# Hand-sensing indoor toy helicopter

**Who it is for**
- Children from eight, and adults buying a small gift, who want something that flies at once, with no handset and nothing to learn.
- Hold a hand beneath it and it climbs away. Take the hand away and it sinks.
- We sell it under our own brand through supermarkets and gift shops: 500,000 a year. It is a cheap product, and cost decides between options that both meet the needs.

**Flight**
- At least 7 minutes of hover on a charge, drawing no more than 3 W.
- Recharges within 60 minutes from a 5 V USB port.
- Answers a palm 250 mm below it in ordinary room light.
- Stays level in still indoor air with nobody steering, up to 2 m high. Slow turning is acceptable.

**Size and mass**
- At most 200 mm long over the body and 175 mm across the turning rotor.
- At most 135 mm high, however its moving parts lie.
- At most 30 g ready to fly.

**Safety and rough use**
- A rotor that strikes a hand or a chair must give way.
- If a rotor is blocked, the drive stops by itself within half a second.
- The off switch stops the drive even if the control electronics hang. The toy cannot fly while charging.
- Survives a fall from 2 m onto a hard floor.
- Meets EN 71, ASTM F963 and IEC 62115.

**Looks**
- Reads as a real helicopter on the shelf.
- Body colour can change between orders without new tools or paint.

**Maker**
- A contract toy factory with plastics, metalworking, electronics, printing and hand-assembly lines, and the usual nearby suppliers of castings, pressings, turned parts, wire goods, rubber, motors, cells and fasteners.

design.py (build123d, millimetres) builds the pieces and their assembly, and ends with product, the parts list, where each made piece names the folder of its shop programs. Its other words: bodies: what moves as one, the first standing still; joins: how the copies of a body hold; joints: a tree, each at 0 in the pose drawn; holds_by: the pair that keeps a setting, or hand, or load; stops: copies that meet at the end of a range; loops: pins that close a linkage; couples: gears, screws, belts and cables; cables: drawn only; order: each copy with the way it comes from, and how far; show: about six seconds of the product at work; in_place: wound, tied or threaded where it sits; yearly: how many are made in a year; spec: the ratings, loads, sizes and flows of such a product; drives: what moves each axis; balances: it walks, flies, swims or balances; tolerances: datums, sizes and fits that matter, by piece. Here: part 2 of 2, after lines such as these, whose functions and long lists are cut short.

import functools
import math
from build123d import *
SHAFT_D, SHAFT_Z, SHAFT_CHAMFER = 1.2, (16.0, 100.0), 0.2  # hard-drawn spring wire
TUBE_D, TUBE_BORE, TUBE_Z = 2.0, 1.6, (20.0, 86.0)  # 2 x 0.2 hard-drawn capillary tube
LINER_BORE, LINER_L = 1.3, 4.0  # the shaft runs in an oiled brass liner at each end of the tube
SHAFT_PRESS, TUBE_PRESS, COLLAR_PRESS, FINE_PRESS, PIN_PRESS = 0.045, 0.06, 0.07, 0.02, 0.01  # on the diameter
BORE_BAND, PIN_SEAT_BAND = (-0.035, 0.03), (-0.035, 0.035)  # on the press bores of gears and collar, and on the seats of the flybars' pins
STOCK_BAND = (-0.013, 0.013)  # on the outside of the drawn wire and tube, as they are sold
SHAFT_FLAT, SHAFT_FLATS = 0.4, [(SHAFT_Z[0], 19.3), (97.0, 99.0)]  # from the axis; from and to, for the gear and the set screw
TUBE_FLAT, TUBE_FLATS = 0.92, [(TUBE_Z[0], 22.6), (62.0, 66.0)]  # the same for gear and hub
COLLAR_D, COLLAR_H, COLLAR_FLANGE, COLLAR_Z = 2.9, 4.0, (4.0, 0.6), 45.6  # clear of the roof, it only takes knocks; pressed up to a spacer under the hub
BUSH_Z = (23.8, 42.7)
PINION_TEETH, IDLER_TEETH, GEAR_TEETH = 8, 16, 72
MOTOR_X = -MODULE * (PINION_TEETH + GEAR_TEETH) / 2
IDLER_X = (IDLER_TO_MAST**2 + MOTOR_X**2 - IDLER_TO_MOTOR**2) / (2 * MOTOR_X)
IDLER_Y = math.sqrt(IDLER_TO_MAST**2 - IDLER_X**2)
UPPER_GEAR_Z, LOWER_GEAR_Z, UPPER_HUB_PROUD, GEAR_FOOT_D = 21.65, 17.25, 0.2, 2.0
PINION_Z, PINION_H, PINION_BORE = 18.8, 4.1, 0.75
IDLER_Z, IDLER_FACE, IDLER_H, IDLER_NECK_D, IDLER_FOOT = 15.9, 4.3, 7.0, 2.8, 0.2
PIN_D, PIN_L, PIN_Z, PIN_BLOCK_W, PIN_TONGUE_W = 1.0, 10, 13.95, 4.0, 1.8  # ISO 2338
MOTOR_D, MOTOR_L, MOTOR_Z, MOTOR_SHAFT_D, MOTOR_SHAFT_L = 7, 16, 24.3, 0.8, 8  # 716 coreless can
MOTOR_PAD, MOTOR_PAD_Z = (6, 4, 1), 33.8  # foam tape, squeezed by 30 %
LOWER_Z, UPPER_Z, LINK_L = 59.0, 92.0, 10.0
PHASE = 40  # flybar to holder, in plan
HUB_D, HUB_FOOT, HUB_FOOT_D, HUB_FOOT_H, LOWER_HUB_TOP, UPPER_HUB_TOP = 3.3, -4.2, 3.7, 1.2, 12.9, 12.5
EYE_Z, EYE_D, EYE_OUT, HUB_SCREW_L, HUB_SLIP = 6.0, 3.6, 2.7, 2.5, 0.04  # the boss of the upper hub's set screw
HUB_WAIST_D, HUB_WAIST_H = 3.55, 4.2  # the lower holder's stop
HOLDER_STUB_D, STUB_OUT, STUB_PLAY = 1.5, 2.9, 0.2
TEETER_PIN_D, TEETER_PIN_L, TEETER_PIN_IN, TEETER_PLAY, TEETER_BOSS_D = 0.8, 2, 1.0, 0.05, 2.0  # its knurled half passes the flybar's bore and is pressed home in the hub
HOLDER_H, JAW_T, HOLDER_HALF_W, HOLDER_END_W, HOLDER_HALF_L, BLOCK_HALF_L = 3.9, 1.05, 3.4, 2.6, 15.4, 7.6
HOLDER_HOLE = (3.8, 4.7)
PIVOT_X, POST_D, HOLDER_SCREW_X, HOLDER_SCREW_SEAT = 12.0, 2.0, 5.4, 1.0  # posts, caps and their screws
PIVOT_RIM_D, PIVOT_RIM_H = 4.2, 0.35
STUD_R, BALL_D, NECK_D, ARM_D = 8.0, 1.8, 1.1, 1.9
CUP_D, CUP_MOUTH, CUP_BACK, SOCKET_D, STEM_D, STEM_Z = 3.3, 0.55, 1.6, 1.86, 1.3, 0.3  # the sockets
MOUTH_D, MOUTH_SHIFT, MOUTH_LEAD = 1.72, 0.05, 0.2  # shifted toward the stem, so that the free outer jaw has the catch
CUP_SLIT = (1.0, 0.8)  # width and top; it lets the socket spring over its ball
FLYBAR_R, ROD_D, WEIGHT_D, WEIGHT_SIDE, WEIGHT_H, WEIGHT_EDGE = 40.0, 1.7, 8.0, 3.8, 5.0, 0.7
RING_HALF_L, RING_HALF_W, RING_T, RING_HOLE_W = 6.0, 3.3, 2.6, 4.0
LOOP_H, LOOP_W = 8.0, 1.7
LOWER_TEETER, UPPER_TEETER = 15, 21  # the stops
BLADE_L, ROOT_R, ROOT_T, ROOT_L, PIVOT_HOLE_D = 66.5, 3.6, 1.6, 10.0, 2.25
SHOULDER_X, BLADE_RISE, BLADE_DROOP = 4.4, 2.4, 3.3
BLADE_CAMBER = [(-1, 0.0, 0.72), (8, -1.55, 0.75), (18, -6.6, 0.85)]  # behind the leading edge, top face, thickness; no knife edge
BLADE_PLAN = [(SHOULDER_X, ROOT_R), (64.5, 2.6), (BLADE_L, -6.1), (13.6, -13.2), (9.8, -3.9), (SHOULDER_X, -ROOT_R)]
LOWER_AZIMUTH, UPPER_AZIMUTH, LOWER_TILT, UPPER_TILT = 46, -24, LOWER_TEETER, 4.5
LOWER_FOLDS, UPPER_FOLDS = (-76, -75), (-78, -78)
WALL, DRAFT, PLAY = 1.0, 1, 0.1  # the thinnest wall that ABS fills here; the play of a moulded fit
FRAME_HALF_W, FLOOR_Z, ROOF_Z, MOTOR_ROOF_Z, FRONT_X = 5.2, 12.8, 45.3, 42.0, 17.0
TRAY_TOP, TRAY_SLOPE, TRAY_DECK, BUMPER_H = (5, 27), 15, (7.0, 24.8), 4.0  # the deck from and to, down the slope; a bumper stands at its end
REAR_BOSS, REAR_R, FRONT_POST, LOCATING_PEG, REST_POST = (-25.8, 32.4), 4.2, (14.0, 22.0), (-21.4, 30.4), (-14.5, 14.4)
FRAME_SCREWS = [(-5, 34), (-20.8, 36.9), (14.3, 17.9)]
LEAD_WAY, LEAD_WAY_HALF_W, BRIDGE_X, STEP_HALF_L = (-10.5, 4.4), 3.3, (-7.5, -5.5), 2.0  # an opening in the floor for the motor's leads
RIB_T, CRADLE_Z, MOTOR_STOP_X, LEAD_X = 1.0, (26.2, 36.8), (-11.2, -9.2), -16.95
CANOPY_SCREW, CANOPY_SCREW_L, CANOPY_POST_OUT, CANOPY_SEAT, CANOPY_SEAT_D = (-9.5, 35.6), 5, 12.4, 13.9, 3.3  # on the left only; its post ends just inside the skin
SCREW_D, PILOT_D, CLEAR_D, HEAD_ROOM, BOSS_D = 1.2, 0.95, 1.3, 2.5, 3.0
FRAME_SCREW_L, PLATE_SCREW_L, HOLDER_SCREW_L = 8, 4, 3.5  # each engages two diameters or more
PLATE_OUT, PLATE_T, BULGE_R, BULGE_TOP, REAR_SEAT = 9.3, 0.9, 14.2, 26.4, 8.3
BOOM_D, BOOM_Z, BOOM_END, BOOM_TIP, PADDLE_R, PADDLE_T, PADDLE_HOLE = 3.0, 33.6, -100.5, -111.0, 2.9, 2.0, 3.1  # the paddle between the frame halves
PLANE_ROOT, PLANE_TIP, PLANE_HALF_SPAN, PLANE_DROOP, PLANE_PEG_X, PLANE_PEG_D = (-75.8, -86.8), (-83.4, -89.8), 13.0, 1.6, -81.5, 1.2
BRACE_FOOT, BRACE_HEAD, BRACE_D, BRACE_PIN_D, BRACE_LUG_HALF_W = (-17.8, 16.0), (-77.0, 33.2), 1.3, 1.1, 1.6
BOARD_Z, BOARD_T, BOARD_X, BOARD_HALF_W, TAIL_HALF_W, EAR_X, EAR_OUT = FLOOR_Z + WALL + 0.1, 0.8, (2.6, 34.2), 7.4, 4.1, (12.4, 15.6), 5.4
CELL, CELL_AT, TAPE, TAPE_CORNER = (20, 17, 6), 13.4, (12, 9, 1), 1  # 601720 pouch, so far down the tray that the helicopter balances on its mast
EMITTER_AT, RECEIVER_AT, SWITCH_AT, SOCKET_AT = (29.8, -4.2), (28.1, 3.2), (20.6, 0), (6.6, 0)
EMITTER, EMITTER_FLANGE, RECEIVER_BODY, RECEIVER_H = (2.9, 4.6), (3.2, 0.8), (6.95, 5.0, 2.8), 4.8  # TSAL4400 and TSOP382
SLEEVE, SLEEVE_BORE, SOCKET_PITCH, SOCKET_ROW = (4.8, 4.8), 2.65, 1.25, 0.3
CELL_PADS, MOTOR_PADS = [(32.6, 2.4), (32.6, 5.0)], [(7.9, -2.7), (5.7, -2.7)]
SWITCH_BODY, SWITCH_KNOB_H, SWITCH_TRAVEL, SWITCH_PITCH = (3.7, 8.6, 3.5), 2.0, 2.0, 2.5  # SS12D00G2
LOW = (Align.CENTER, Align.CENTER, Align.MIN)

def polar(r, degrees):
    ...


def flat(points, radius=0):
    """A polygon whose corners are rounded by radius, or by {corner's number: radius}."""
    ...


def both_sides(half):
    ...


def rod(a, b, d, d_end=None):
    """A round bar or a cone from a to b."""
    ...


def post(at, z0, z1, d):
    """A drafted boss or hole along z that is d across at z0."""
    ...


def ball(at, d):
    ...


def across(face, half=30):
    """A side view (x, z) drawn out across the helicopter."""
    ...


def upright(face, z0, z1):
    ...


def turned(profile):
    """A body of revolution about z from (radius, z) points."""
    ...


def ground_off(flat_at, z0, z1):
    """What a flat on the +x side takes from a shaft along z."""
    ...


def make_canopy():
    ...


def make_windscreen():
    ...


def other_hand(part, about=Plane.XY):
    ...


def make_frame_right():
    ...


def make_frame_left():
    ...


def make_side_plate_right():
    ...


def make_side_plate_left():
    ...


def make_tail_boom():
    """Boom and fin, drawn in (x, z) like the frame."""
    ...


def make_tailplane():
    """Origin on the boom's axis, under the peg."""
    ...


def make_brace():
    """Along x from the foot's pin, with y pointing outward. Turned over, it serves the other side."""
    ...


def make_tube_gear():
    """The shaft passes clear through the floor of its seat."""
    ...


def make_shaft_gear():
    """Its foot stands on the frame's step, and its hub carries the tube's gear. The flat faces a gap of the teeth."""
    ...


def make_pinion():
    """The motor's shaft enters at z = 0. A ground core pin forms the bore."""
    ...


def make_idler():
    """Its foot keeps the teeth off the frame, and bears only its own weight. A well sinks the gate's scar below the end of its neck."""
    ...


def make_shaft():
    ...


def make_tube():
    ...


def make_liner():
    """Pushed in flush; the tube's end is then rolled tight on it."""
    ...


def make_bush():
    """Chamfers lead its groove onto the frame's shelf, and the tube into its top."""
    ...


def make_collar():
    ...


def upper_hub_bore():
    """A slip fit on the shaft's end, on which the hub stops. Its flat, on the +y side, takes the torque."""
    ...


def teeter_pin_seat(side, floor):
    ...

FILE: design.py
def hub(top, sense):
    """The bosses of the flybar's pins lie along y; the holder's stubs trail x by PHASE."""
    face, span = (RING_HOLE_W - PLAY) / 2, polar(STUB_OUT, -sense * PHASE)
    with BuildPart() as part:
        add(rod((0, 0, HUB_FOOT), (0, 0, top), HUB_D))
        fillet(part.edges().group_by(Axis.Z)[-1], 0.3)
        add(rod((0, 0, HUB_FOOT), (0, 0, HUB_FOOT + HUB_FOOT_H), HUB_FOOT_D))
        add([rod((0, -face, LINK_L), (0, face, LINK_L), TEETER_BOSS_D), rod((-span[0], -span[1], 0), (*span, 0), HOLDER_STUB_D)])
    return part.part


def make_lower_hub():
    """Moulded on the tube, whose flat keys it. The flybar's pins stop on the tube."""
    with BuildPart() as part:
        add(hub(LOWER_HUB_TOP, -1))
        Cylinder(HUB_WAIST_D / 2, HUB_WAIST_H)
        add(rod((0, 0, HUB_FOOT), (0, 0, LOWER_HUB_TOP), TUBE_D).cut(ground_off(TUBE_FLAT, *(z - LOWER_Z for z in TUBE_FLATS[1]))), mode=Mode.SUBTRACT)
        add([teeter_pin_seat(side, TUBE_BORE / 2) for side in (-1, 1)], mode=Mode.SUBTRACT)
    return part.part


def make_upper_hub():
    """Its set screw, on the -y side, bears in the shaft's notch."""
    with BuildPart() as part:
        add(hub(UPPER_HUB_TOP, 1))
        add(post((0, 0), 0, EYE_OUT, EYE_D).moved(Location((0, 0, EYE_Z), (90, 0, 0))))
        add(post((0, 0), 0, HUB_D / 2 + 0.2, EYE_D).moved(Location((0, 0, EYE_Z), (-90, 0, 0))))
        add([upper_hub_bore(), rod((0, -EYE_OUT, EYE_Z), (0, 0, EYE_Z), PILOT_D)], mode=Mode.SUBTRACT)
        add([teeter_pin_seat(side, TEETER_PIN_IN) for side in (-1, 1)], mode=Mode.SUBTRACT)
    return part.part


def stud(azimuth, start):
    """An arm with a ball at its end."""
    at = lambda r: (*polar(r, azimuth), 0)
    return [rod(at(start), at(STUD_R - 1.7), ARM_D, NECK_D), rod(at(STUD_R - 1.7), at(STUD_R), NECK_D), ball(at(STUD_R), BALL_D)]


def holder_half_w(x):
    return HOLDER_HALF_W + (HOLDER_END_W - HOLDER_HALF_W) * max(0, x - 2) / (HOLDER_HALF_L - HOLDER_END_W - 2)


def holder_blank():
    """The blade holder as a whole: a pair of jaws at each end, and between them a block with the seats of the hub's stubs."""
    neck = HOLDER_HALF_L - HOLDER_END_W
    with BuildPart() as blank:
        with BuildSketch():
            add(flat(both_sides([(-neck, HOLDER_END_W), (-2, HOLDER_HALF_W), (2, HOLDER_HALF_W), (neck, HOLDER_END_W)])))
            with Locations((-neck, 0), (neck, 0)):
                Circle(HOLDER_END_W)
            RectangleRounded(*HOLDER_HOLE, 1.2, mode=Mode.SUBTRACT)
        extrude(amount=HOLDER_H / 2, both=True)
        with Locations((-BLOCK_HALF_L - 5, 0), (BLOCK_HALF_L + 5, 0)):
            Box(10, 10, HOLDER_H - 2 * JAW_T, mode=Mode.SUBTRACT)
        add(rod((-STUB_OUT - 0.15, 0, 0), (STUB_OUT + 0.15, 0, 0), HOLDER_STUB_D + STUB_PLAY), mode=Mode.SUBTRACT)
    return blank.part


def make_holder():
    with BuildPart() as holder:
        add(holder_blank())
        with Locations(*((side * (HOLDER_HOLE[0] / 2 + 10), 0) for side in (-1, 1))):
            Box(20, 10, HOLDER_H, align=LOW, mode=Mode.SUBTRACT)
        Box(HOLDER_HOLE[0] + 1, HOLDER_HOLE[1], HOLDER_H, align=LOW, mode=Mode.SUBTRACT)
        for side in (-1, 1):
            add(stud(90 * side, HOLDER_HALF_W - 0.2))
            add([rod((side * PIVOT_X, 0, JAW_T - HOLDER_H / 2), (side * PIVOT_X, 0, HOLDER_H / 2 - JAW_T), POST_D), rod((side * PIVOT_X, 0, 0), (side * PIVOT_X, 0, HOLDER_H / 2 - 0.2), POST_D - 0.6)])
            add(rod((side * HOLDER_SCREW_X, 0, -HOLDER_H / 2), (side * HOLDER_SCREW_X, 0, -HOLDER_H / 2 - 0.65), 3.0, 2.8))
            add(rod((side * HOLDER_SCREW_X, 0, 0), (side * HOLDER_SCREW_X, 0, -HOLDER_H), PILOT_D), mode=Mode.SUBTRACT)
    return holder.part


def make_holder_cap():
    """The upper jaw of one blade; it also shuts one stub of the hub in."""
    with BuildPart() as cap:
        add(holder_blank())
        with Locations((HOLDER_HOLE[0] / 2 + 10.05, 0)):
            Box(20, 10, HOLDER_H, align=LOW, mode=Mode.INTERSECT)
        with Locations((HOLDER_SCREW_X, 0, HOLDER_H / 2)):
            CounterBoreHole(CLEAR_D / 2, HEAD_ROOM / 2, HOLDER_H / 2 - HOLDER_SCREW_SEAT)
        add(rod((PIVOT_X, 0, HOLDER_H / 2), (PIVOT_X, 0, HOLDER_H / 2 + PIVOT_RIM_H), PIVOT_RIM_D, PIVOT_RIM_D - 1))
        with Locations((PIVOT_X, 0, HOLDER_H / 2 + PIVOT_RIM_H)):
            Hole((POST_D - 0.45) / 2)
    return cap.part


def loop_slice(outline, radii=0):
    """An outline in (y, z), as thick as the loop on the upper flybar, with its draft."""
    drafted = flat([(-LOOP_W / 2 - 0.1, -1), (LOOP_W / 2 + 0.1, -1), (LOOP_W / 2 - 0.1, 10), (0.1 - LOOP_W / 2, 10)])
    return Solid.extrude(Plane.YZ.offset(-2) * flat(outline, radii), (4, 0, 0)) & across(drafted)


def teeter_bore(start=-RING_HALF_W - 0.1):
    """The closed bearings of the flybar's two pins, cored in line."""
    return rod((0, start, 0), (0, RING_HALF_W + 0.1, 0), TEETER_PIN_D + TEETER_PLAY)


def flybar(teeter, stud_azimuth, loop):
    """Along x, teetering about y. At full teeter the ends of the ring's hole meet the hub, one above the pins and one below."""
    hole = 2 * (HUB_D / 2 + RING_T / 2 * math.sin(math.radians(teeter))) / math.cos(math.radians(teeter))
    with BuildPart() as bar:
        with BuildSketch():
            add(flat(both_sides([(-RING_HALF_L, 1.1), (-2.2, RING_HALF_W), (2.2, RING_HALF_W), (RING_HALF_L, 1.1)]), {1: 4, 2: 4, 5: 4, 6: 4}))
        extrude(amount=RING_T / 2, both=True)
        chamfer(bar.faces().filter_by(Axis.Z).edges(), 0.3)
        for side in (-1, 1):
            add([rod((side * (RING_HALF_L - 1), 0, 0), (side * (RING_HALF_L + 1.6), 0, 0), 2.4, ROD_D), rod((side * (RING_HALF_L + 1.6), 0, 0), (side * (FLYBAR_R - 3), 0, 0), ROD_D)])
            add(stud(stud_azimuth + 90 * (1 - side), 2.6))
        with BuildPart(mode=Mode.PRIVATE) as weight:
            with BuildSketch(Plane.XZ):
                with BuildLine():
                    rim = WEIGHT_D / 2 - 0.15
                    for up in (-1, 1):
                        Line((WEIGHT_D / 2, 0), (rim, up * WEIGHT_SIDE / 2))
                        TangentArc((0, up * WEIGHT_H / 2), (rim, up * WEIGHT_SIDE / 2), tangent=(1, 0))
                    Line((0, -WEIGHT_H / 2), (0, WEIGHT_H / 2))
                make_face()
            revolve(axis=Axis.Z)
            fillet(weight.edges().filter_by(GeomType.CIRCLE).filter_by(lambda edge: abs(edge.length - 2 * math.pi * rim) < 0.01), WEIGHT_EDGE)
        with Locations(Location((-FLYBAR_R, 0, 0)), Location((FLYBAR_R, 0, 0), (0, 0, 180))):
            add(weight.part, rotation=(0, 0, 90))
        if loop:
            half = RING_HOLE_W / 2
            add(loop_slice([(-3.0, 0.9), (-2.9, 5.0), (0, LOOP_H + 0.6), (2.9, 5.0), (3.0, 0.9), (half, 0.9), (half - 0.1, 4.7), (0, LOOP_H - 1.1), (0.1 - half, 4.7), (-half, 0.9)], {1: 2, 2: 1.2, 3: 2, 7: 0.4}))
        with BuildSketch():
            RectangleRounded(hole, RING_HOLE_W, 0.9)
        extrude(amount=RING_T / 2, both=True, mode=Mode.SUBTRACT)
        add(teeter_bore(), mode=Mode.SUBTRACT)
    return bar.part


def make_lower_flybar():
    return flybar(LOWER_TEETER, PHASE - 90, False)


def make_upper_flybar():
    return flybar(UPPER_TEETER, 90 - PHASE, True)


def cup_slits():
    return [Solid.make_box(CUP_SLIT[0], CUP_D + 0.4, CUP_MOUTH + CUP_SLIT[1], Plane((x - CUP_SLIT[0] / 2, -CUP_D / 2 - 0.2, -CUP_MOUTH))) for x in (0, LINK_L)]


def cup_sockets():
    """Each is a ball with a narrower mouth and a lead-in."""
    r = MOUTH_D / 2
    mouth = turned([(0, -CUP_MOUTH), (r + MOUTH_LEAD, -CUP_MOUTH), (r, MOUTH_LEAD - CUP_MOUTH), (r, 0), (0, 0)])
    return [ball((x, 0, 0), SOCKET_D).fuse(mouth.moved(Location((x + shift, 0, 0)))) for x, shift in ((0, MOUTH_SHIFT), (LINK_L, -MOUTH_SHIFT))]


def make_link():
    """Along x between the centres of its two sockets, which open toward -z."""
    with BuildPart() as link:
        with Locations((0, 0, -CUP_MOUTH), (LINK_L, 0, -CUP_MOUTH)):
            Cylinder(CUP_D / 2, CUP_MOUTH + CUP_BACK, align=LOW, rotation=(0, 0, 90))
        fillet(link.edges().filter_by(GeomType.CIRCLE).group_by(Axis.Z)[-1], 0.6)
        add(rod((1.1, 0, STEM_Z), (LINK_L - 1.1, 0, STEM_Z), STEM_D))
        add(cup_sockets(), mode=Mode.SUBTRACT)
        add(cup_slits(), mode=Mode.SUBTRACT)
    return link.part


def blade_arc(share):
    """The blade's camber line well behind the root, at that share of its thickness below the top face."""
    return Edge.make_three_point_arc(*((-15, ROOT_R - back, BLADE_RISE + BLADE_DROOP * 20 / BLADE_L + z - share * t) for back, z, t in BLADE_CAMBER))


def blade_sheet(top, bottom=None):
    """The cambered sheet that a blade is cut from, between two shares of its thickness; without a bottom, all that lies under it."""
    upper = blade_arc(top)
    lead, trail = upper @ 0, upper @ 1
    if bottom:
        lower = blade_arc(bottom)
        rest = [Edge.make_line(trail, lower @ 1), lower, Edge.make_line(lower @ 0, lead)]
    else:
        rest = Wire.make_polygon([trail, (trail.X, -30, trail.Z), (trail.X, -30, -25), (lead.X, 20, -25), (lead.X, 20, lead.Z), lead], close=False).edges()
    return Solid.extrude(Face(Wire([upper, *rest])), (1.5 * BLADE_L, 0, -1.5 * BLADE_DROOP))


def make_upper_blade():
    """For the anticlockwise rotor: along x, leading edge toward +y."""
    plan = flat(BLADE_PLAN, {1: 3.5, 2: 0.8, 3: 2.5, 4: 3})
    with BuildPart() as blade:
        with BuildSketch():
            Circle(ROOT_R)
            add(flat([(0, -ROOT_R), (ROOT_L, -ROOT_R), (ROOT_L, ROOT_R - 0.15), (SHOULDER_X, ROOT_R), (0, ROOT_R)], {1: 3, 2: 3}))
        extrude(amount=ROOT_T / 2, both=True)
        # The root is filled up to the sheet, whose end is chamfered clear of the holder
        root = upright(blade.faces().sort_by(Axis.Z)[0].moved(Location((0, 0, ROOT_T / 2))) & plan, 0, 4) & blade_sheet(0.5)
        vane = (upright(plan, -8, 4) & blade_sheet(0, 1)).fuse(root)
        add(vane.cut(across(flat([(SHOULDER_X - 1, ROOT_T / 2), (SHOULDER_X, ROOT_T / 2), (SHOULDER_X + 2, 4), (SHOULDER_X - 1, 4)]))))
        Cylinder(PIVOT_HOLE_D / 2, 5, mode=Mode.SUBTRACT)
    return blade.part


def make_lower_blade():
    return other_hand(make_upper_blade(), Plane.XZ)


# ---------------------------------------------------------------- Electrics


def board_outline():
    """In the helicopter's plan: a tail with two ears that lie in the frame's walls, and a wide front."""
    (back, front), step = BOARD_X, FRONT_X + 0.3
    return both_sides([(back, TAIL_HALF_W), (EAR_X[0], TAIL_HALF_W), (EAR_X[0], EAR_OUT), (EAR_X[1], EAR_OUT), (EAR_X[1], TAIL_HALF_W), (step, TAIL_HALF_W),
                       (step, BOARD_HALF_W), (front - 1.5, BOARD_HALF_W), (front, BOARD_HALF_W - 1.5)])


def make_board():
    with BuildPart() as board:
        extrude(flat(board_outline()), BOARD_T, dir=(0, 0, 1))
    return board.part


def make_emitter_sleeve():
    """Stretched over the emitter, it keeps its light from reaching the receiver directly. Origin on the board's underside."""
    with BuildPart() as sleeve:
        add(post((0, 0), 0, -SLEEVE[1], SLEEVE[0]))
        fillet(sleeve.edges().group_by(Axis.Z)[0], 0.5)
        add([rod((0, 0, 0), (0, 0, -EMITTER_FLANGE[1]), EMITTER_FLANGE[0] + PLAY), rod((0, 0, 0), (0, 0, -SLEEVE[1]), SLEEVE_BORE)], mode=Mode.SUBTRACT)
    return sleeve.part


def foam_pad(long, wide, thick):
    with BuildPart() as pad:
        with BuildSketch():
            RectangleRounded(long, wide, TAPE_CORNER)
        extrude(amount=thick)
    return pad.part


def make_cell_tape():
    return foam_pad(*TAPE)


def make_motor_pad():
    """It presses the motor into the right half's cradle, and takes its torque."""
    return foam_pad(*MOTOR_PAD)


def make_cell():
    with BuildPart() as cell:
        Box(*CELL, align=LOW)
        fillet(cell.edges().filter_by(Axis.X), 1.5)
    return cell.part


def make_motor():
    """Origin on the front face; the shaft points to -z."""
    with BuildPart() as can:
        Cylinder(MOTOR_D / 2, MOTOR_L, align=LOW)
        chamfer(can.edges().filter_by(GeomType.CIRCLE), 0.25)
        add([rod((0, 0, 0), (0, 0, MOTOR_L - 1), MOTOR_SHAFT_D + 0.04), rod((0, 0, 1.5), (0, 0, MOTOR_L - 2.5), MOTOR_D - 0.8)], mode=Mode.SUBTRACT)
    return can.part


def make_motor_rotor():
    with BuildPart() as rotor:
        add([rod((0, 0, -MOTOR_SHAFT_L), (0, 0, MOTOR_L - 1.1), MOTOR_SHAFT_D), rod((0, 0, 1.6), (0, 0, MOTOR_L - 2.6), MOTOR_D - 1.1)])
    return rotor.part


def make_emitter():
    """3 mm lamp, hanging from the board."""
    with BuildPart() as lamp:
        add([rod((0, 0, 0), (0, 0, -EMITTER_FLANGE[1]), EMITTER_FLANGE[0]), rod((0, 0, 0), (0, 0, -EMITTER[1]), EMITTER[0])])
        fillet(lamp.edges().group_by(Axis.Z)[0], 1.4)
    return lamp.part


def make_receiver():
    """It lies on its back under the board."""
    with BuildPart() as receiver:
        with Locations((0, 0, -RECEIVER_BODY[2])):
            Box(*RECEIVER_BODY, align=LOW)
        add(rod((1.0, 0, 0), (1.0, 0, -RECEIVER_H), 4.0))
        fillet(receiver.edges().group_by(Axis.Z)[0], 1.9)
    return receiver.part


def make_switch():
    with BuildPart() as case:
        with Locations((0, 0, -SWITCH_BODY[2])):
            Box(*SWITCH_BODY, align=LOW)
            Box(1.6, 1.5 + SWITCH_TRAVEL, 1, align=LOW, mode=Mode.SUBTRACT)
        with Locations((0, 0, -SWITCH_BODY[2] + 0.4)):
            Box(2.6, 4.2 + SWITCH_TRAVEL, 1.5, align=LOW, mode=Mode.SUBTRACT)
    return case.part


def make_switch_slider():
    with BuildPart() as slider:
        with Locations((0, 0, -SWITCH_BODY[2] + 0.42)):
            Box(2.54, 4.0, 1.46, align=LOW)
        with Locations((0, 0, -SWITCH_BODY[2] - SWITCH_KNOB_H)):
            Box(1.5, 1.5, SWITCH_KNOB_H + 0.5, align=LOW)
    return slider.part


def make_socket():
    """Two poles at 1.25, its mouth downward."""
    with BuildPart() as socket:
        with Locations((0, 0, -4.2)):
            Box(4.25, 3.2, 4.2, align=LOW)
            Box(3.35, 2.2, 3.2, align=LOW, mode=Mode.SUBTRACT)
            with GridLocations(SOCKET_PITCH, 0, 2, 1):
                add(rod((0, SOCKET_ROW, 1), (0, SOCKET_ROW, 3.3), 0.35))
    return socket.part


def dowel_pin(d, length):
    with BuildPart() as pin:
        Cylinder(d / 2, length, align=LOW)
        chamfer(pin.edges().filter_by(GeomType.CIRCLE), 0.1 * d)
    return pin.part


def tapping_screw(d, length):
    head, high, point = 1.92 * d, 0.83 * d, 0.8 * d
    with BuildPart() as screw:
        add(turned([(0, -length), (0.1 * d, -length), (d / 2, point - length), (d / 2, 0), (head / 2, 0), (head / 2, 0.57 * high), (0.35 * head, high), (0, high)]))
        with Locations((0, 0, high)):
            Box(d, 0.25 * d, high, mode=Mode.SUBTRACT)
            Box(0.25 * d, d, high, mode=Mode.SUBTRACT)
    return screw.part


# ---------------------------------------------------------------- Places

SIDEWAYS = Rot(90, 0, 0)  # takes a piece drawn in (x, z) to its place, with its third axis to the right-hand side
TRAY = Pos(TRAY_TOP[0], 0, TRAY_TOP[1]) * Rot(0, TRAY_SLOPE, 0)


def feathering(tilt):
    return math.degrees(math.asin(math.sin(math.radians(tilt)) * math.sin(math.radians(PHASE))))


class Head:
    """The places of one rotor head's pieces. sense: 1 anticlockwise, -1 clockwise; the flybar leads the blades."""

    def __init__(self, z, azimuth, sense, tilt, folds):
        self.tilt, self.folds, self.feather = tilt, folds, sense * feathering(tilt)
        self.hub = Pos(0, 0, z) * Rot(0, 0, azimuth + sense * PHASE)
        self.flybar = self.hub * Pos(0, 0, LINK_L) * Rot(0, -tilt, 0)
        self.pins = [self.hub * Pos(0, side * TEETER_PIN_IN, LINK_L) * Rot(-90 * side, 0, 0) for side in (1, -1)]
        self.holder = Pos(0, 0, z) * Rot(0, 0, azimuth) * Rot(self.feather, 0, 0)
        self.blades = [self.holder * Rot(0, 0, 180 * k) * Pos(PIVOT_X, 0, 0) * Rot(0, 0, fold) for k, fold in enumerate(folds)]
        self.screws = [self.holder * Pos(side * HOLDER_SCREW_X, 0, HOLDER_SCREW_SEAT) for side in (1, -1)]
        self.lower_balls = [(self.holder * Pos(0, sense * side * STUD_R, 0)).position for side in (1, -1)]
        self.upper_balls = [(self.flybar * Pos(*polar(side * STUD_R, sense * (90 - PHASE)), 0)).position for side in (1, -1)]
        self.links = []
        for low, high in zip(self.lower_balls, self.upper_balls):
            along, out = (high - low).normalized(), Vector(low.X, low.Y, 0)
            self.links.append(Location(Plane(low, along, out - along * out.dot(along))))


LOWER = Head(LOWER_Z, LOWER_AZIMUTH, -1, LOWER_TILT, LOWER_FOLDS)
UPPER = Head(UPPER_Z, UPPER_AZIMUTH, 1, UPPER_TILT, UPPER_FOLDS)


def brace_place(side):
    along = Vector(BRACE_HEAD[0] - BRACE_FOOT[0], 0, BRACE_HEAD[1] - BRACE_FOOT[1]).normalized()
    return Location(Plane((BRACE_FOOT[0], 0, BRACE_FOOT[1]), along, along.cross(Vector(0, side, 0))))


def from_side(at, out, side):
    """A screw whose head bears at out from the middle, on the left (1) or right (-1)."""
    return Pos(at[0], side * out, at[1]) * Rot(-90 * side, 0, 0)


def meshed(teeth, toward, mate_teeth, mate_turn):
    """How far a wheel is turned to mesh with a mate that lies in the direction toward."""
    return toward + 180 / teeth + (toward + 180 - mate_turn) * mate_teeth / teeth


TUBE_TURN, SHAFT_TURN = LOWER_AZIMUTH - PHASE, UPPER_AZIMUTH + PHASE - 90  # where their flats face
PINION_TURN = meshed(PINION_TEETH, 0, GEAR_TEETH, TUBE_TURN)
IDLER_TURN = meshed(IDLER_TEETH, math.degrees(math.atan2(-IDLER_Y, MOTOR_X - IDLER_X)), PINION_TEETH, PINION_TURN)

if __name__ == "__main__":
    bush, brace, holder, cap, link = make_bush(), make_brace(), make_holder(), make_holder_cap(), make_link()
    lower_blade, upper_blade, liner, teeter_pin = make_lower_blade(), make_upper_blade(), make_liner(), dowel_pin(TEETER_PIN_D, TEETER_PIN_L)
    frame_screw, plate_screw, holder_screw = tapping_screw(SCREW_D, FRAME_SCREW_L), tapping_screw(SCREW_D, PLATE_SCREW_L), tapping_screw(SCREW_D, HOLDER_SCREW_L)
    assembly = Compound(children=[
        SIDEWAYS * make_frame_right(),  # Frame right-1
        SIDEWAYS * make_frame_left(),  # Frame left-1
        SIDEWAYS * make_side_plate_right(),  # Side plate right-1
        SIDEWAYS * make_side_plate_left(),  # Side plate left-1
        *[from_side(at, FRAME_HALF_W, 1) * frame_screw for at in FRAME_SCREWS],  # Frame screw
        *[from_side(at, out, side) * plate_screw for side in (-1, 1) for at, out in ((REAR_BOSS, REAR_SEAT), (FRONT_POST, PLATE_OUT))],  # Plate screw
        SIDEWAYS * make_tail_boom(),  # Tail boom-1
        Pos(PLANE_PEG_X, 0, BOOM_Z) * make_tailplane(),  # Tailplane-1
        *[brace_place(side) * brace for side in (-1, 1)],  # Brace
        Location() * make_canopy(),  # Canopy-1
        Location() * make_windscreen(),  # Windscreen-1
        from_side(CANOPY_SCREW, CANOPY_SEAT, 1) * tapping_screw(SCREW_D, CANOPY_SCREW_L),  # Canopy screw-1
        *[Pos(0, 0, z) * bush for z in BUSH_Z],  # Bush
        Pos(MOTOR_X, FRAME_HALF_W - WALL, MOTOR_PAD_Z) * SIDEWAYS * make_motor_pad(),  # Motor pad-1
        Pos(MOTOR_X, 0, MOTOR_Z) * make_motor(),  # Motor-1
        Pos(MOTOR_X, 0, MOTOR_Z) * make_motor_rotor(),  # Motor rotor-1
        Pos(MOTOR_X, 0, PINION_Z + PINION_H) * Rot(0, 0, PINION_TURN) * Rot(180, 0, 0) * make_pinion(),  # Pinion-1
        Pos(IDLER_X, IDLER_Y, IDLER_Z) * Rot(0, 0, IDLER_TURN) * make_idler(),  # Idler-1
        Pos(IDLER_X, IDLER_Y, PIN_Z) * dowel_pin(PIN_D, PIN_L),  # Idler pin-1
        Pos(0, 0, UPPER_GEAR_Z) * Rot(0, 0, TUBE_TURN) * make_tube_gear(),  # Tube gear-1
        Pos(0, 0, LOWER_GEAR_Z) * Rot(0, 0, SHAFT_TURN) * make_shaft_gear(),  # Shaft gear-1
        Pos(0, 0, TUBE_Z[0]) * Rot(0, 0, TUBE_TURN) * make_tube(),  # Tube-1
        *[Pos(0, 0, z) * liner for z in (TUBE_Z[0], TUBE_Z[1] - LINER_L)],  # Liner
        Pos(0, 0, SHAFT_Z[0]) * Rot(0, 0, SHAFT_TURN) * make_shaft(),  # Shaft-1
        Pos(0, 0, COLLAR_Z) * make_collar(),  # Collar-1
        LOWER.hub * make_lower_hub(),  # Lower hub-1
        UPPER.hub * make_upper_hub(),  # Upper hub-1
        UPPER.hub * Pos(0, -SHAFT_FLAT - HUB_SCREW_L, EYE_Z) * SIDEWAYS * tapping_screw(SCREW_D, HUB_SCREW_L),  # Hub screw-1
        *[place * teeter_pin for place in LOWER.pins + UPPER.pins],  # Teeter pin
        LOWER.flybar * make_lower_flybar(),  # Lower flybar-1
        UPPER.flybar * make_upper_flybar(),  # Upper flybar-1
        *[head.holder * holder for head in (LOWER, UPPER)],  # Holder
        *[head.holder * Rot(0, 0, turn) * cap for head in (LOWER, UPPER) for turn in (0, 180)],  # Holder cap
        *[place * holder_screw for place in LOWER.screws + UPPER.screws],  # Holder screw
        *[place * link for place in LOWER.links + UPPER.links],  # Link
        *[place * lower_blade for place in LOWER.blades],  # Lower blade
        *[place * upper_blade for place in UPPER.blades],  # Upper blade
        Pos(0, 0, BOARD_Z) * make_board(),  # Board-1

        Pos(*EMITTER_AT, BOARD_Z) * make_emitter(),  # Emitter-1
        Pos(*EMITTER_AT, BOARD_Z) * make_emitter_sleeve(),  # Emitter sleeve-1
        Pos(*RECEIVER_AT, BOARD_Z) * make_receiver(),  # Receiver-1
        Pos(*SWITCH_AT, BOARD_Z) * make_switch(),  # Switch-1
        Pos(*SWITCH_AT, BOARD_Z) * Pos(0, SWITCH_TRAVEL / 2, 0) * make_switch_slider(),  # Switch slider-1
        Pos(*SOCKET_AT, BOARD_Z) * make_socket(),  # Charging socket-1
        TRAY * Pos(CELL_AT, 0, 0) * make_cell_tape(),  # Cell tape-1
        TRAY * Pos(CELL_AT, 0, TAPE[2]) * make_cell(),  # Cell-1
    ])


def made(name, material, finish):
    return name, {"folder": name.lower().replace(" ", "_"), "material": material, "finish": finish}


BLACK, BLUE, BLADE_BLUE, WHITE = "#161616 plastic", "#2f9be0 plastic", "#58b4f0 plastic", "white plastic"
MOTOR = "coreless DC motor 716, 3.7 V 2.5 W, 50000 rpm free, 2 mN m and 3 A stalled"
SWITCH = "slide switch SPDT SS12D00G2, 50 V 0.5 A, with detent"

UP, DOWN, LEFT, RIGHT = [0, 0, 1], [0, 0, -1], [0, 1, 0], [0, -1, 0]
AT_REST = {"lower rotor": 0}
FOLDING_TILT = 11  # up to this tilt, a blade passes under the weight of its flybar
# A blade folds until the side of its root meets the corner of the holder's block.
CORNER = (PIVOT_X - BLOCK_HALF_L, holder_half_w(BLOCK_HALF_L))
FOLD = 180 - math.degrees(math.atan2(CORNER[1], CORNER[0]) + math.asin(ROOT_R / math.hypot(*CORNER)))


def way(place, *direction):
    return list((place * Pos(*direction)).position - place.position)


def put(copy, comes_from=None, travel=0):
    return {"put": [copy], "from": comes_from, "travel": travel} if travel else {"put": [copy]}


def held_to(band, d, *centres):
    """The band on a piece's round faces of diameter d, each given by a point on its axis."""
    return {"features": [{"at": list(at), "d": d, "size": list(band)} for at in centres]}


def head_parts(name, head, n, teeter):
    """Bodies, joints, stops, loops and order of the n-th rotor head."""
    title, pair, level = name.title(), (2 * n - 1, 2 * n), AT_REST | {f"{name} teeter": min(0, FOLDING_TILT - head.tilt)}
    hub_copy, bar_copy, holder_copy, screws = f"{title} hub-1", f"{title} flybar-1", f"Holder-{n}", [f"Holder screw-{k}" for k in pair]
    hinge = lambda joint, on, moves, place, axis, reach, now: {
        "name": f"{name} {joint}", "type": "hinge", "on": f"{name} {on}", "moves": f"{name} {moves}", "at": list(place.position), "axis": way(place, *axis), "range": [-reach - now, reach - now],
        "holds_by": "load", "after": AT_REST}
    bodies = {f"{name} flybar": [bar_copy], f"{name} holder": [holder_copy, *(f"Holder cap-{k}" for k in pair), *screws]}
    joints = [hinge("teeter", "rotor", "flybar", head.flybar, RIGHT, teeter, head.tilt), hinge("feather", "rotor", "holder", head.holder, (1, 0, 0), feathering(teeter), head.feather)]
    stops, loops = [{"joint": f"{name} teeter", "at": at, "between": [bar_copy, hub_copy]} for at in joints[0]["range"]], []
    for k in (0, 1):
        blade_copy, link_body = f"{title} blade-{k + 1}", f"{name} link {k + 1}"
        bodies |= {f"{name} blade {k + 1}": [blade_copy], link_body: [f"Link-{pair[k]}"]}
        fold = hinge(f"fold {k + 1}", "holder", f"blade {k + 1}", head.blades[k], UP, FOLD, head.folds[k]) | {"after": level}
        joints += [fold, {"name": link_body, "type": "ball", "on": f"{name} holder", "moves": link_body, "at": list(head.lower_balls[k]), "axis": way(head.links[k], 1, 0, 0),
                          "range": {"tilt": [-25, 25], "lean": [-25, 25], "turn": [-10, 10]}, "after": AT_REST}]  # a socket leans 21 degrees on its stud and turns freely about it
        stops += [{"joint": fold["name"], "at": at, "between": [blade_copy, holder_copy]} for at in fold["range"]]
        loops.append({"type": "ball", "between": [link_body, f"{name} flybar"], "at": list(head.upper_balls[k])})
    above = way(head.holder, *UP)
    # Holder and flybar go on the lower hub over the ends of the tube
    below, over = (LOWER_Z - TUBE_Z[0] + 5, TUBE_Z[1] - LOWER_Z - LINK_L + 5) if head is LOWER else (10, 8)
    steps = [{"put": [holder_copy], "path": [way(head.holder, 0, 0, -0.5), [0, 0, -below]]}, *(put(f"{title} blade-{k}", above, 6) for k in (1, 2)),
             *({"put": [f"Holder cap-{k}"], "path": [way(head.holder, 0, 0, HOLDER_H / 2), way(head.holder, 3 * side, 0, 0), way(head.holder, 0, 0, 20)]} for k, side in zip(pair, (1, -1))),
             {"put": screws, "from": above, "travel": 5}, put(bar_copy, UP, over), *(put(f"Teeter pin-{k}", way(place, *UP), 4) for k, place in zip(pair, head.pins)),
             *(put(f"Link-{k}", way(place, *UP), 4) for k, place in zip(pair, head.links))]
    return {"bodies": bodies, "joints": joints, "stops": stops, "loops": loops, "steps": steps}


HEADS = [head_parts("lower", LOWER, 1, LOWER_TEETER), head_parts("upper", UPPER, 2, UPPER_TEETER)]

product = {
    "name": "Hand-sensor toy helicopter",
    "yearly": 500000,
    "pieces": {
        **dict(made(name, "ABS", BLACK) for name in ("Frame right", "Frame left", "Side plate right", "Side plate left", "Tail boom", "Tailplane", "Brace", "Holder", "Holder cap", "Lower flybar", "Upper flybar")),
        **dict(made(name, "PA6", BLACK) for name in ("Lower hub", "Upper hub", "Collar")),
        **dict(made(name, "PP", BLADE_BLUE) for name in ("Lower blade", "Upper blade")),
        **dict(made(name, "acetal (POM)", BLACK) for name in ("Tube gear", "Shaft gear", "Link")),
        **dict([made("Pinion", "PA6", WHITE), made("Idler", "PA6", WHITE), made("Canopy", "PP", BLUE), made("Windscreen", "PP", "#0c0c0e plastic"),
                made("Emitter sleeve", "silicone", "black rubber"), made("Shaft", "spring steel", "nickel"), made("Tube", "stainless steel 304", "stainless steel"),
                made("Bush", "brass C360", "brass"), made("Liner", "brass C260", "brass"), made("Board", "FR4", "green"), made("Cell tape", "foam", "white foam"), made("Motor pad", "foam", "white foam")]),
        "Frame screw": {"bought": f"TAPPING {SCREW_D}x{FRAME_SCREW_L}", "finish": "blackened steel"},
        "Plate screw": {"bought": f"TAPPING {SCREW_D}x{PLATE_SCREW_L}", "finish": "blackened steel"},
        "Holder screw": {"bought": f"TAPPING {SCREW_D}x{HOLDER_SCREW_L}", "finish": "blackened steel"},
        "Hub screw": {"bought": f"TAPPING {SCREW_D}x{HUB_SCREW_L}", "finish": "blackened steel"},
        "Canopy screw": {"bought": f"TAPPING {SCREW_D}x{CANOPY_SCREW_L}", "finish": "blackened steel"},
        "Idler pin": {"bought": f"ISO2338 {PIN_D:g}x{PIN_L}"},
        "Teeter pin": {"bought": f"half knurled hinge pin {TEETER_PIN_D} x {TEETER_PIN_L}, 0.84 over the knurl", "finish": "steel", "material": "steel", "grams": 0.008},
        "Motor": {"bought": MOTOR, "finish": "nickel", "material": "steel", "grams": 2.3},
        "Motor rotor": {"bought": MOTOR, "finish": "steel", "material": "steel", "grams": 0.4},
        "Cell": {"bought": "lithium polymer pouch cell 601720, 3.7 V 120 mAh, 20C, charge 2C, 6 x 17 x 20, with protection circuit, in a shrink sleeve", "finish": BLACK, "material": "aluminium", "grams": 3.6},
        "Emitter": {"bought": "infrared LED 3 mm TSAL4400, 940 nm, 1.3 V 20 mA", "finish": "#202030 plastic", "material": "epoxy", "grams": 0.06},
        "Receiver": {"bought": "infrared receiver TSOP38238, 38 kHz, 2.5 to 5.5 V 0.5 mA", "finish": BLACK, "material": "epoxy", "grams": 0.17},
        "Switch": {"bought": SWITCH, "finish": "nickel", "material": "steel", "grams": 0.2},
        "Switch slider": {"bought": SWITCH, "finish": BLACK, "material": "PA6", "grams": 0.03},
        "Charging socket": {"bought": "two-pole socket, 1.25 pitch, upright, 5 V 1 A", "finish": BLACK, "material": "PA6", "grams": 0.05},
    },
    "bodies": {
        "frame": ["Frame left-1"],
        "motor": ["Motor rotor-1", "Pinion-1"],
        "idler": ["Idler-1"],
        "lower rotor": ["Tube-1", "Liner-1", "Liner-2", "Tube gear-1", "Collar-1", "Lower hub-1", "Teeter pin-1", "Teeter pin-2"],
        "upper rotor": ["Shaft-1", "Shaft gear-1", "Upper hub-1", "Hub screw-1", "Teeter pin-3", "Teeter pin-4"],
        "switch": ["Switch slider-1"],
        **{name: copies for head in HEADS for name, copies in head["bodies"].items()},
    },
    "joins": [
        ["Idler pin-1", "Frame left-1", "press"],  # only snug; it is shut in by the deck and by the right half's tongue
        ["Pinion-1", "Motor rotor-1", "press"], ["Tube gear-1", "Tube-1", "press"], ["Collar-1", "Tube-1", "press"], ["Shaft gear-1", "Shaft-1", "press"],
        ["Lower hub-1", "Tube-1", "overmould"], ["Liner-1", "Tube-1", "crimp"], ["Liner-2", "Tube-1", "crimp"],
        *([f"Teeter pin-{k}", copy, "press"] for k, copy in enumerate(("Lower hub-1", "Lower hub-1", "Upper hub-1", "Upper hub-1"), 1)),
        ["Tailplane-1", "Tail boom-1", "glue"],
        ["Brace-1", "Side plate right-1", "glue"], ["Brace-2", "Side plate left-1", "glue"], ["Brace-1", "Tail boom-1", "glue"], ["Brace-2", "Tail boom-1", "glue"],
        ["Windscreen-1", "Canopy-1", "snap"],  # its flange slides under the roof, and its tabs spring inside the rim, where they are then spot-welded
        ["Canopy-1", "Frame right-1", "snap"], ["Canopy-1", "Frame left-1", "snap"],
        *([copy, "Board-1", "solder"] for copy in ("Emitter-1", "Receiver-1", "Switch-1", "Charging socket-1")), ["Emitter sleeve-1", "Emitter-1", "press"],
        ["Cell tape-1", "Frame left-1", "glue"], ["Cell tape-1", "Frame right-1", "glue"], ["Cell-1", "Cell tape-1", "glue"],
        ["Motor pad-1", "Frame left-1", "glue"], ["Motor-1", "Motor pad-1", "glue"],
    ],
    "joints": [
        {"name": "lower rotor", "type": "hinge", "on": "frame", "moves": "lower rotor", "at": [0, 0, BUSH_Z[0]], "axis": [0, 0, -1]},
        {"name": "upper rotor", "type": "hinge", "on": "frame", "moves": "upper rotor", "at": [0, 0, BUSH_Z[1]], "axis": UP},  # it runs in the liners of the lower rotor's tube
        {"name": "motor", "type": "hinge", "on": "frame", "moves": "motor", "at": [MOTOR_X, 0, MOTOR_Z], "axis": UP},
        {"name": "idler", "type": "hinge", "on": "frame", "moves": "idler", "at": [IDLER_X, IDLER_Y, IDLER_Z + 2], "axis": UP},
        {"name": "switch", "type": "slide", "on": "frame", "moves": "switch", "at": [*SWITCH_AT, BOARD_Z - 2], "axis": RIGHT, "range": [0, SWITCH_TRAVEL], "holds_by": ["Switch slider-1", "Switch-1"]},
        *(joint for head in HEADS for joint in head["joints"]),
    ],
    "stops": [*({"joint": "switch", "at": at, "between": ["Switch slider-1", "Switch-1"]} for at in (0, SWITCH_TRAVEL)), *(stop for head in HEADS for stop in head["stops"])],
    "loops": [loop for head in HEADS for loop in head["loops"]],
    "couples": [
        {"follows": "motor", "drive": "lower rotor", "ratio": GEAR_TEETH / PINION_TEETH, "between": ["Pinion-1", "Tube gear-1"]},
        {"follows": "idler", "drive": "motor", "ratio": -PINION_TEETH / IDLER_TEETH, "between": ["Idler-1", "Pinion-1"]},
        {"follows": "upper rotor", "drive": "idler", "ratio": -IDLER_TEETH / GEAR_TEETH, "between": ["Shaft gear-1", "Idler-1"]},
    ],
    # One motor turns both rotors, through 9:1 less a sixth lost in the gears. It gives 0.5 mN m in hover (2700 rpm at the rotors), 0.6 for long, and 1.3 at the controller's limit.
    # At full power the rotors would reach 3300 rpm and lift 37 g; the controller holds climbs to 1.0 A and about 31 g. The torques are those of both rotors together, listed at the lower one
    "drives": [{"joint": "lower rotor", "by": ["Motor-1", "Motor rotor-1"], "rated": 0.0045, "peak": 0.0098, "speed": 19800}],
    "balances": True,
    # One rail: the cell, 3.7 V, 0.8 A in hover (96 mAh a flight), 1.0 A in climbs, for which the controller shortens its pulses, and never over 2 A; two leads to the board and its 1.5 A resettable fuse F1.
    # The slide switch joins the cell to the controller (right) or to the charger (left). It is the stop as well: it works Q2, which breaks the motor's lead whatever Q1 and the controller do.
    # Motor: through Q2 and the pulsed MOSFET Q1, with freewheel diode and shunt; two leads down behind the motor and forward under the frame's bridges.
    # A blocked rotor (over 1.6 A for 0.3 s) or a cell under 3.0 V stops the motor until the switch is worked again.
    # Emitter: 1.7 mA pulses from the controller, so that a palm is seen to 0.3 m and a light floor to about 0.6 m. Receiver: its filtered supply and one input. Both are soldered to the board.
    # Charging: 5 V, 0.15 A from the socket to U2.
    "cables": [
        *({"d": 0.7, "finish": colour, "through": [
            ["frame", list((TRAY * Pos(CELL_AT + CELL[0] / 2, y, TAPE[2] + CELL[2] / 2)).position), way(TRAY, 1, 0, 0)], ["frame", [pad[0], y, 20.5], [0, 0, -1]],
            ["frame", [pad[0], y, 17.5], [0, 0, -1]], ["frame", [*pad, BOARD_Z + BOARD_T], [0, 0.5 * (pad[1] - y), -1]]]}
          for colour, y, pad in zip(("red plastic", "black plastic"), (5.8, 6.8), CELL_PADS)),
        *({"d": 0.55, "finish": colour, "through": [
            ["frame", [MOTOR_X - 0.5, y + 0.6, MOTOR_Z + MOTOR_L + 0.35], [-1, 0, 0]], ["frame", [LEAD_X + 1.9, y, MOTOR_Z + MOTOR_L + 0.35], [-1, 0, 0]],
            ["frame", [LEAD_X, y, MOTOR_Z + MOTOR_L - 1.55], [0, 0, -1]], ["frame", [LEAD_X, y, MOTOR_Z - 2], [0, 0, -1]], ["frame", [LEAD_X, y, FLOOR_Z + 3.8], [0, 0, -1]],
            ["frame", [LEAD_X + 2.4, y, FLOOR_Z + 1.4], [1, 0, 0]], ["frame", [LEAD_WAY[0], y, FLOOR_Z + 1.4], [1, 0, 0]], ["frame", [BRIDGE_X[0], y, BOARD_Z - 0.35], [1, 0, 0]],
            ["frame", [pad[0] - 2.2, y, BOARD_Z - 0.35], [1, 0, 0]], ["frame", [*pad, BOARD_Z - 0.3], [1, pad[1] - y, 0]]]}
          for colour, y, pad in zip(("white plastic", "red plastic"), (-2.05, -2.8), MOTOR_PADS)),
    ],
    # The lower hub is moulded on the tube. All pressing is done on the bench, against a free end of the tube or the shaft; the upper head is only slipped on and screwed.
    # The main gears roll into mesh as the mast is laid in.
    "order": [
        {"group": "inner shaft", "steps": [put("Shaft-1"), put("Shaft gear-1", DOWN, 8)]},
        {"group": "motor", "steps": [{"put": ["Motor-1", "Motor rotor-1"]}, put("Pinion-1", DOWN, 8)]},
        {"group": "mast", "steps": [put("Tube-1"), {"put": ["Lower hub-1"], "in_place": "poured"}, put("Liner-1", DOWN, 6), put("Liner-2", UP, 6), *HEADS[0]["steps"],
                                    put("Collar-1", DOWN, 32), put("Bush-2", DOWN, 26), put("Bush-1", DOWN, 8), put("Tube gear-1", DOWN, 6), put("@inner shaft", DOWN, 85)]},
        {"group": "upper head", "steps": [put("Upper hub-1"), *HEADS[1]["steps"]]},
        {"group": "board", "steps": [put("Board-1"), put("Emitter-1", DOWN, 8), put("Emitter sleeve-1", DOWN, 8), put("Receiver-1", DOWN, 8),
                                     {"put": ["Switch-1", "Switch slider-1"], "from": DOWN, "travel": 8}, put("Charging socket-1", DOWN, 8)]},
        {"group": "tail", "steps": [put("Tail boom-1"), put("Tailplane-1", UP, 6)]},
        {"group": "canopy", "steps": [put("Canopy-1"), put("Windscreen-1", [1, 0, 0.1], 48)]},
        put("Frame left-1"), put("Idler-1", RIGHT, 12), put("Idler pin-1", DOWN, 12), put("Motor pad-1", RIGHT, 8), put("@motor", RIGHT, 12), put("@mast", RIGHT, 25),
        put("@board", RIGHT, 15), put("@tail", RIGHT, 20),
        put("Frame right-1", RIGHT, 15), {"put": [f"Frame screw-{k}" for k in (1, 2, 3)], "from": LEFT, "travel": 12},
        put("Side plate right-1", RIGHT, 12), {"put": ["Plate screw-1", "Plate screw-2"], "from": RIGHT, "travel": 8},
        put("Side plate left-1", LEFT, 12), {"put": ["Plate screw-3", "Plate screw-4"], "from": LEFT, "travel": 8},
        put("Brace-1", RIGHT, 6), put("Brace-2", LEFT, 6), put("Cell tape-1", way(TRAY, *UP), 8), put("Cell-1", way(TRAY, *UP), 8),
        put("@canopy", [1, 0, 0], 70), put("Canopy screw-1", LEFT, 8), put("@upper head", UP, 16), put("Hub screw-1", way(UPPER.hub, *RIGHT), 4),
    ],
    "show": [
        {"move": {**AT_REST, "switch": SWITCH_TRAVEL, "lower teeter": -LOWER_TILT, "upper teeter": -UPPER_TILT}, "seconds": 0.7},
        {"move": {"lower rotor": 180, **{f"{name} fold {k + 1}": -fold for name, head in (("lower", LOWER), ("upper", UPPER)) for k, fold in enumerate(head.folds)}}, "seconds": 1.2},
        {"move": {"lower rotor": 900}, "seconds": 1.6, "steady": True},
        {"move": {"lower rotor": 1440, "lower teeter": -LOWER_TILT - 10, "upper teeter": -UPPER_TILT - 12}, "seconds": 1.2, "steady": True},
        {"move": {"lower rotor": 2160, "lower teeter": -LOWER_TILT + 10, "upper teeter": -UPPER_TILT + 12}, "seconds": 1.6, "steady": True},
    ],
    # The bores that are pressed on the motor's shaft and the mast, the mast itself, and the seats of the flybars' pins
    "tolerances": {
        **{name: held_to(BORE_BAND, bore, (0, 0, 0.5))
           for name, bore in (("Pinion", PINION_BORE), ("Shaft gear", SHAFT_D - SHAFT_PRESS), ("Tube gear", TUBE_D - TUBE_PRESS), ("Collar", TUBE_D - COLLAR_PRESS))},
        **{name: held_to(STOCK_BAND, d, (0, 0, 10)) for name, d in (("Shaft", SHAFT_D), ("Tube", TUBE_D))},
        **{name: held_to(PIN_SEAT_BAND, TEETER_PIN_D - FINE_PRESS, *((0, side * (TEETER_PIN_IN + TEETER_PIN_L / 4), LINK_L) for side in (-1, 1))) for name in ("Lower hub", "Upper hub")},
    },
    "spec": {"size": [None, None, 110], "grams": 22, "volts": 3.7, "watts": 3.0, "run_hours": 0.12},  # the flying mass is an estimate; the power is that of the hover
}
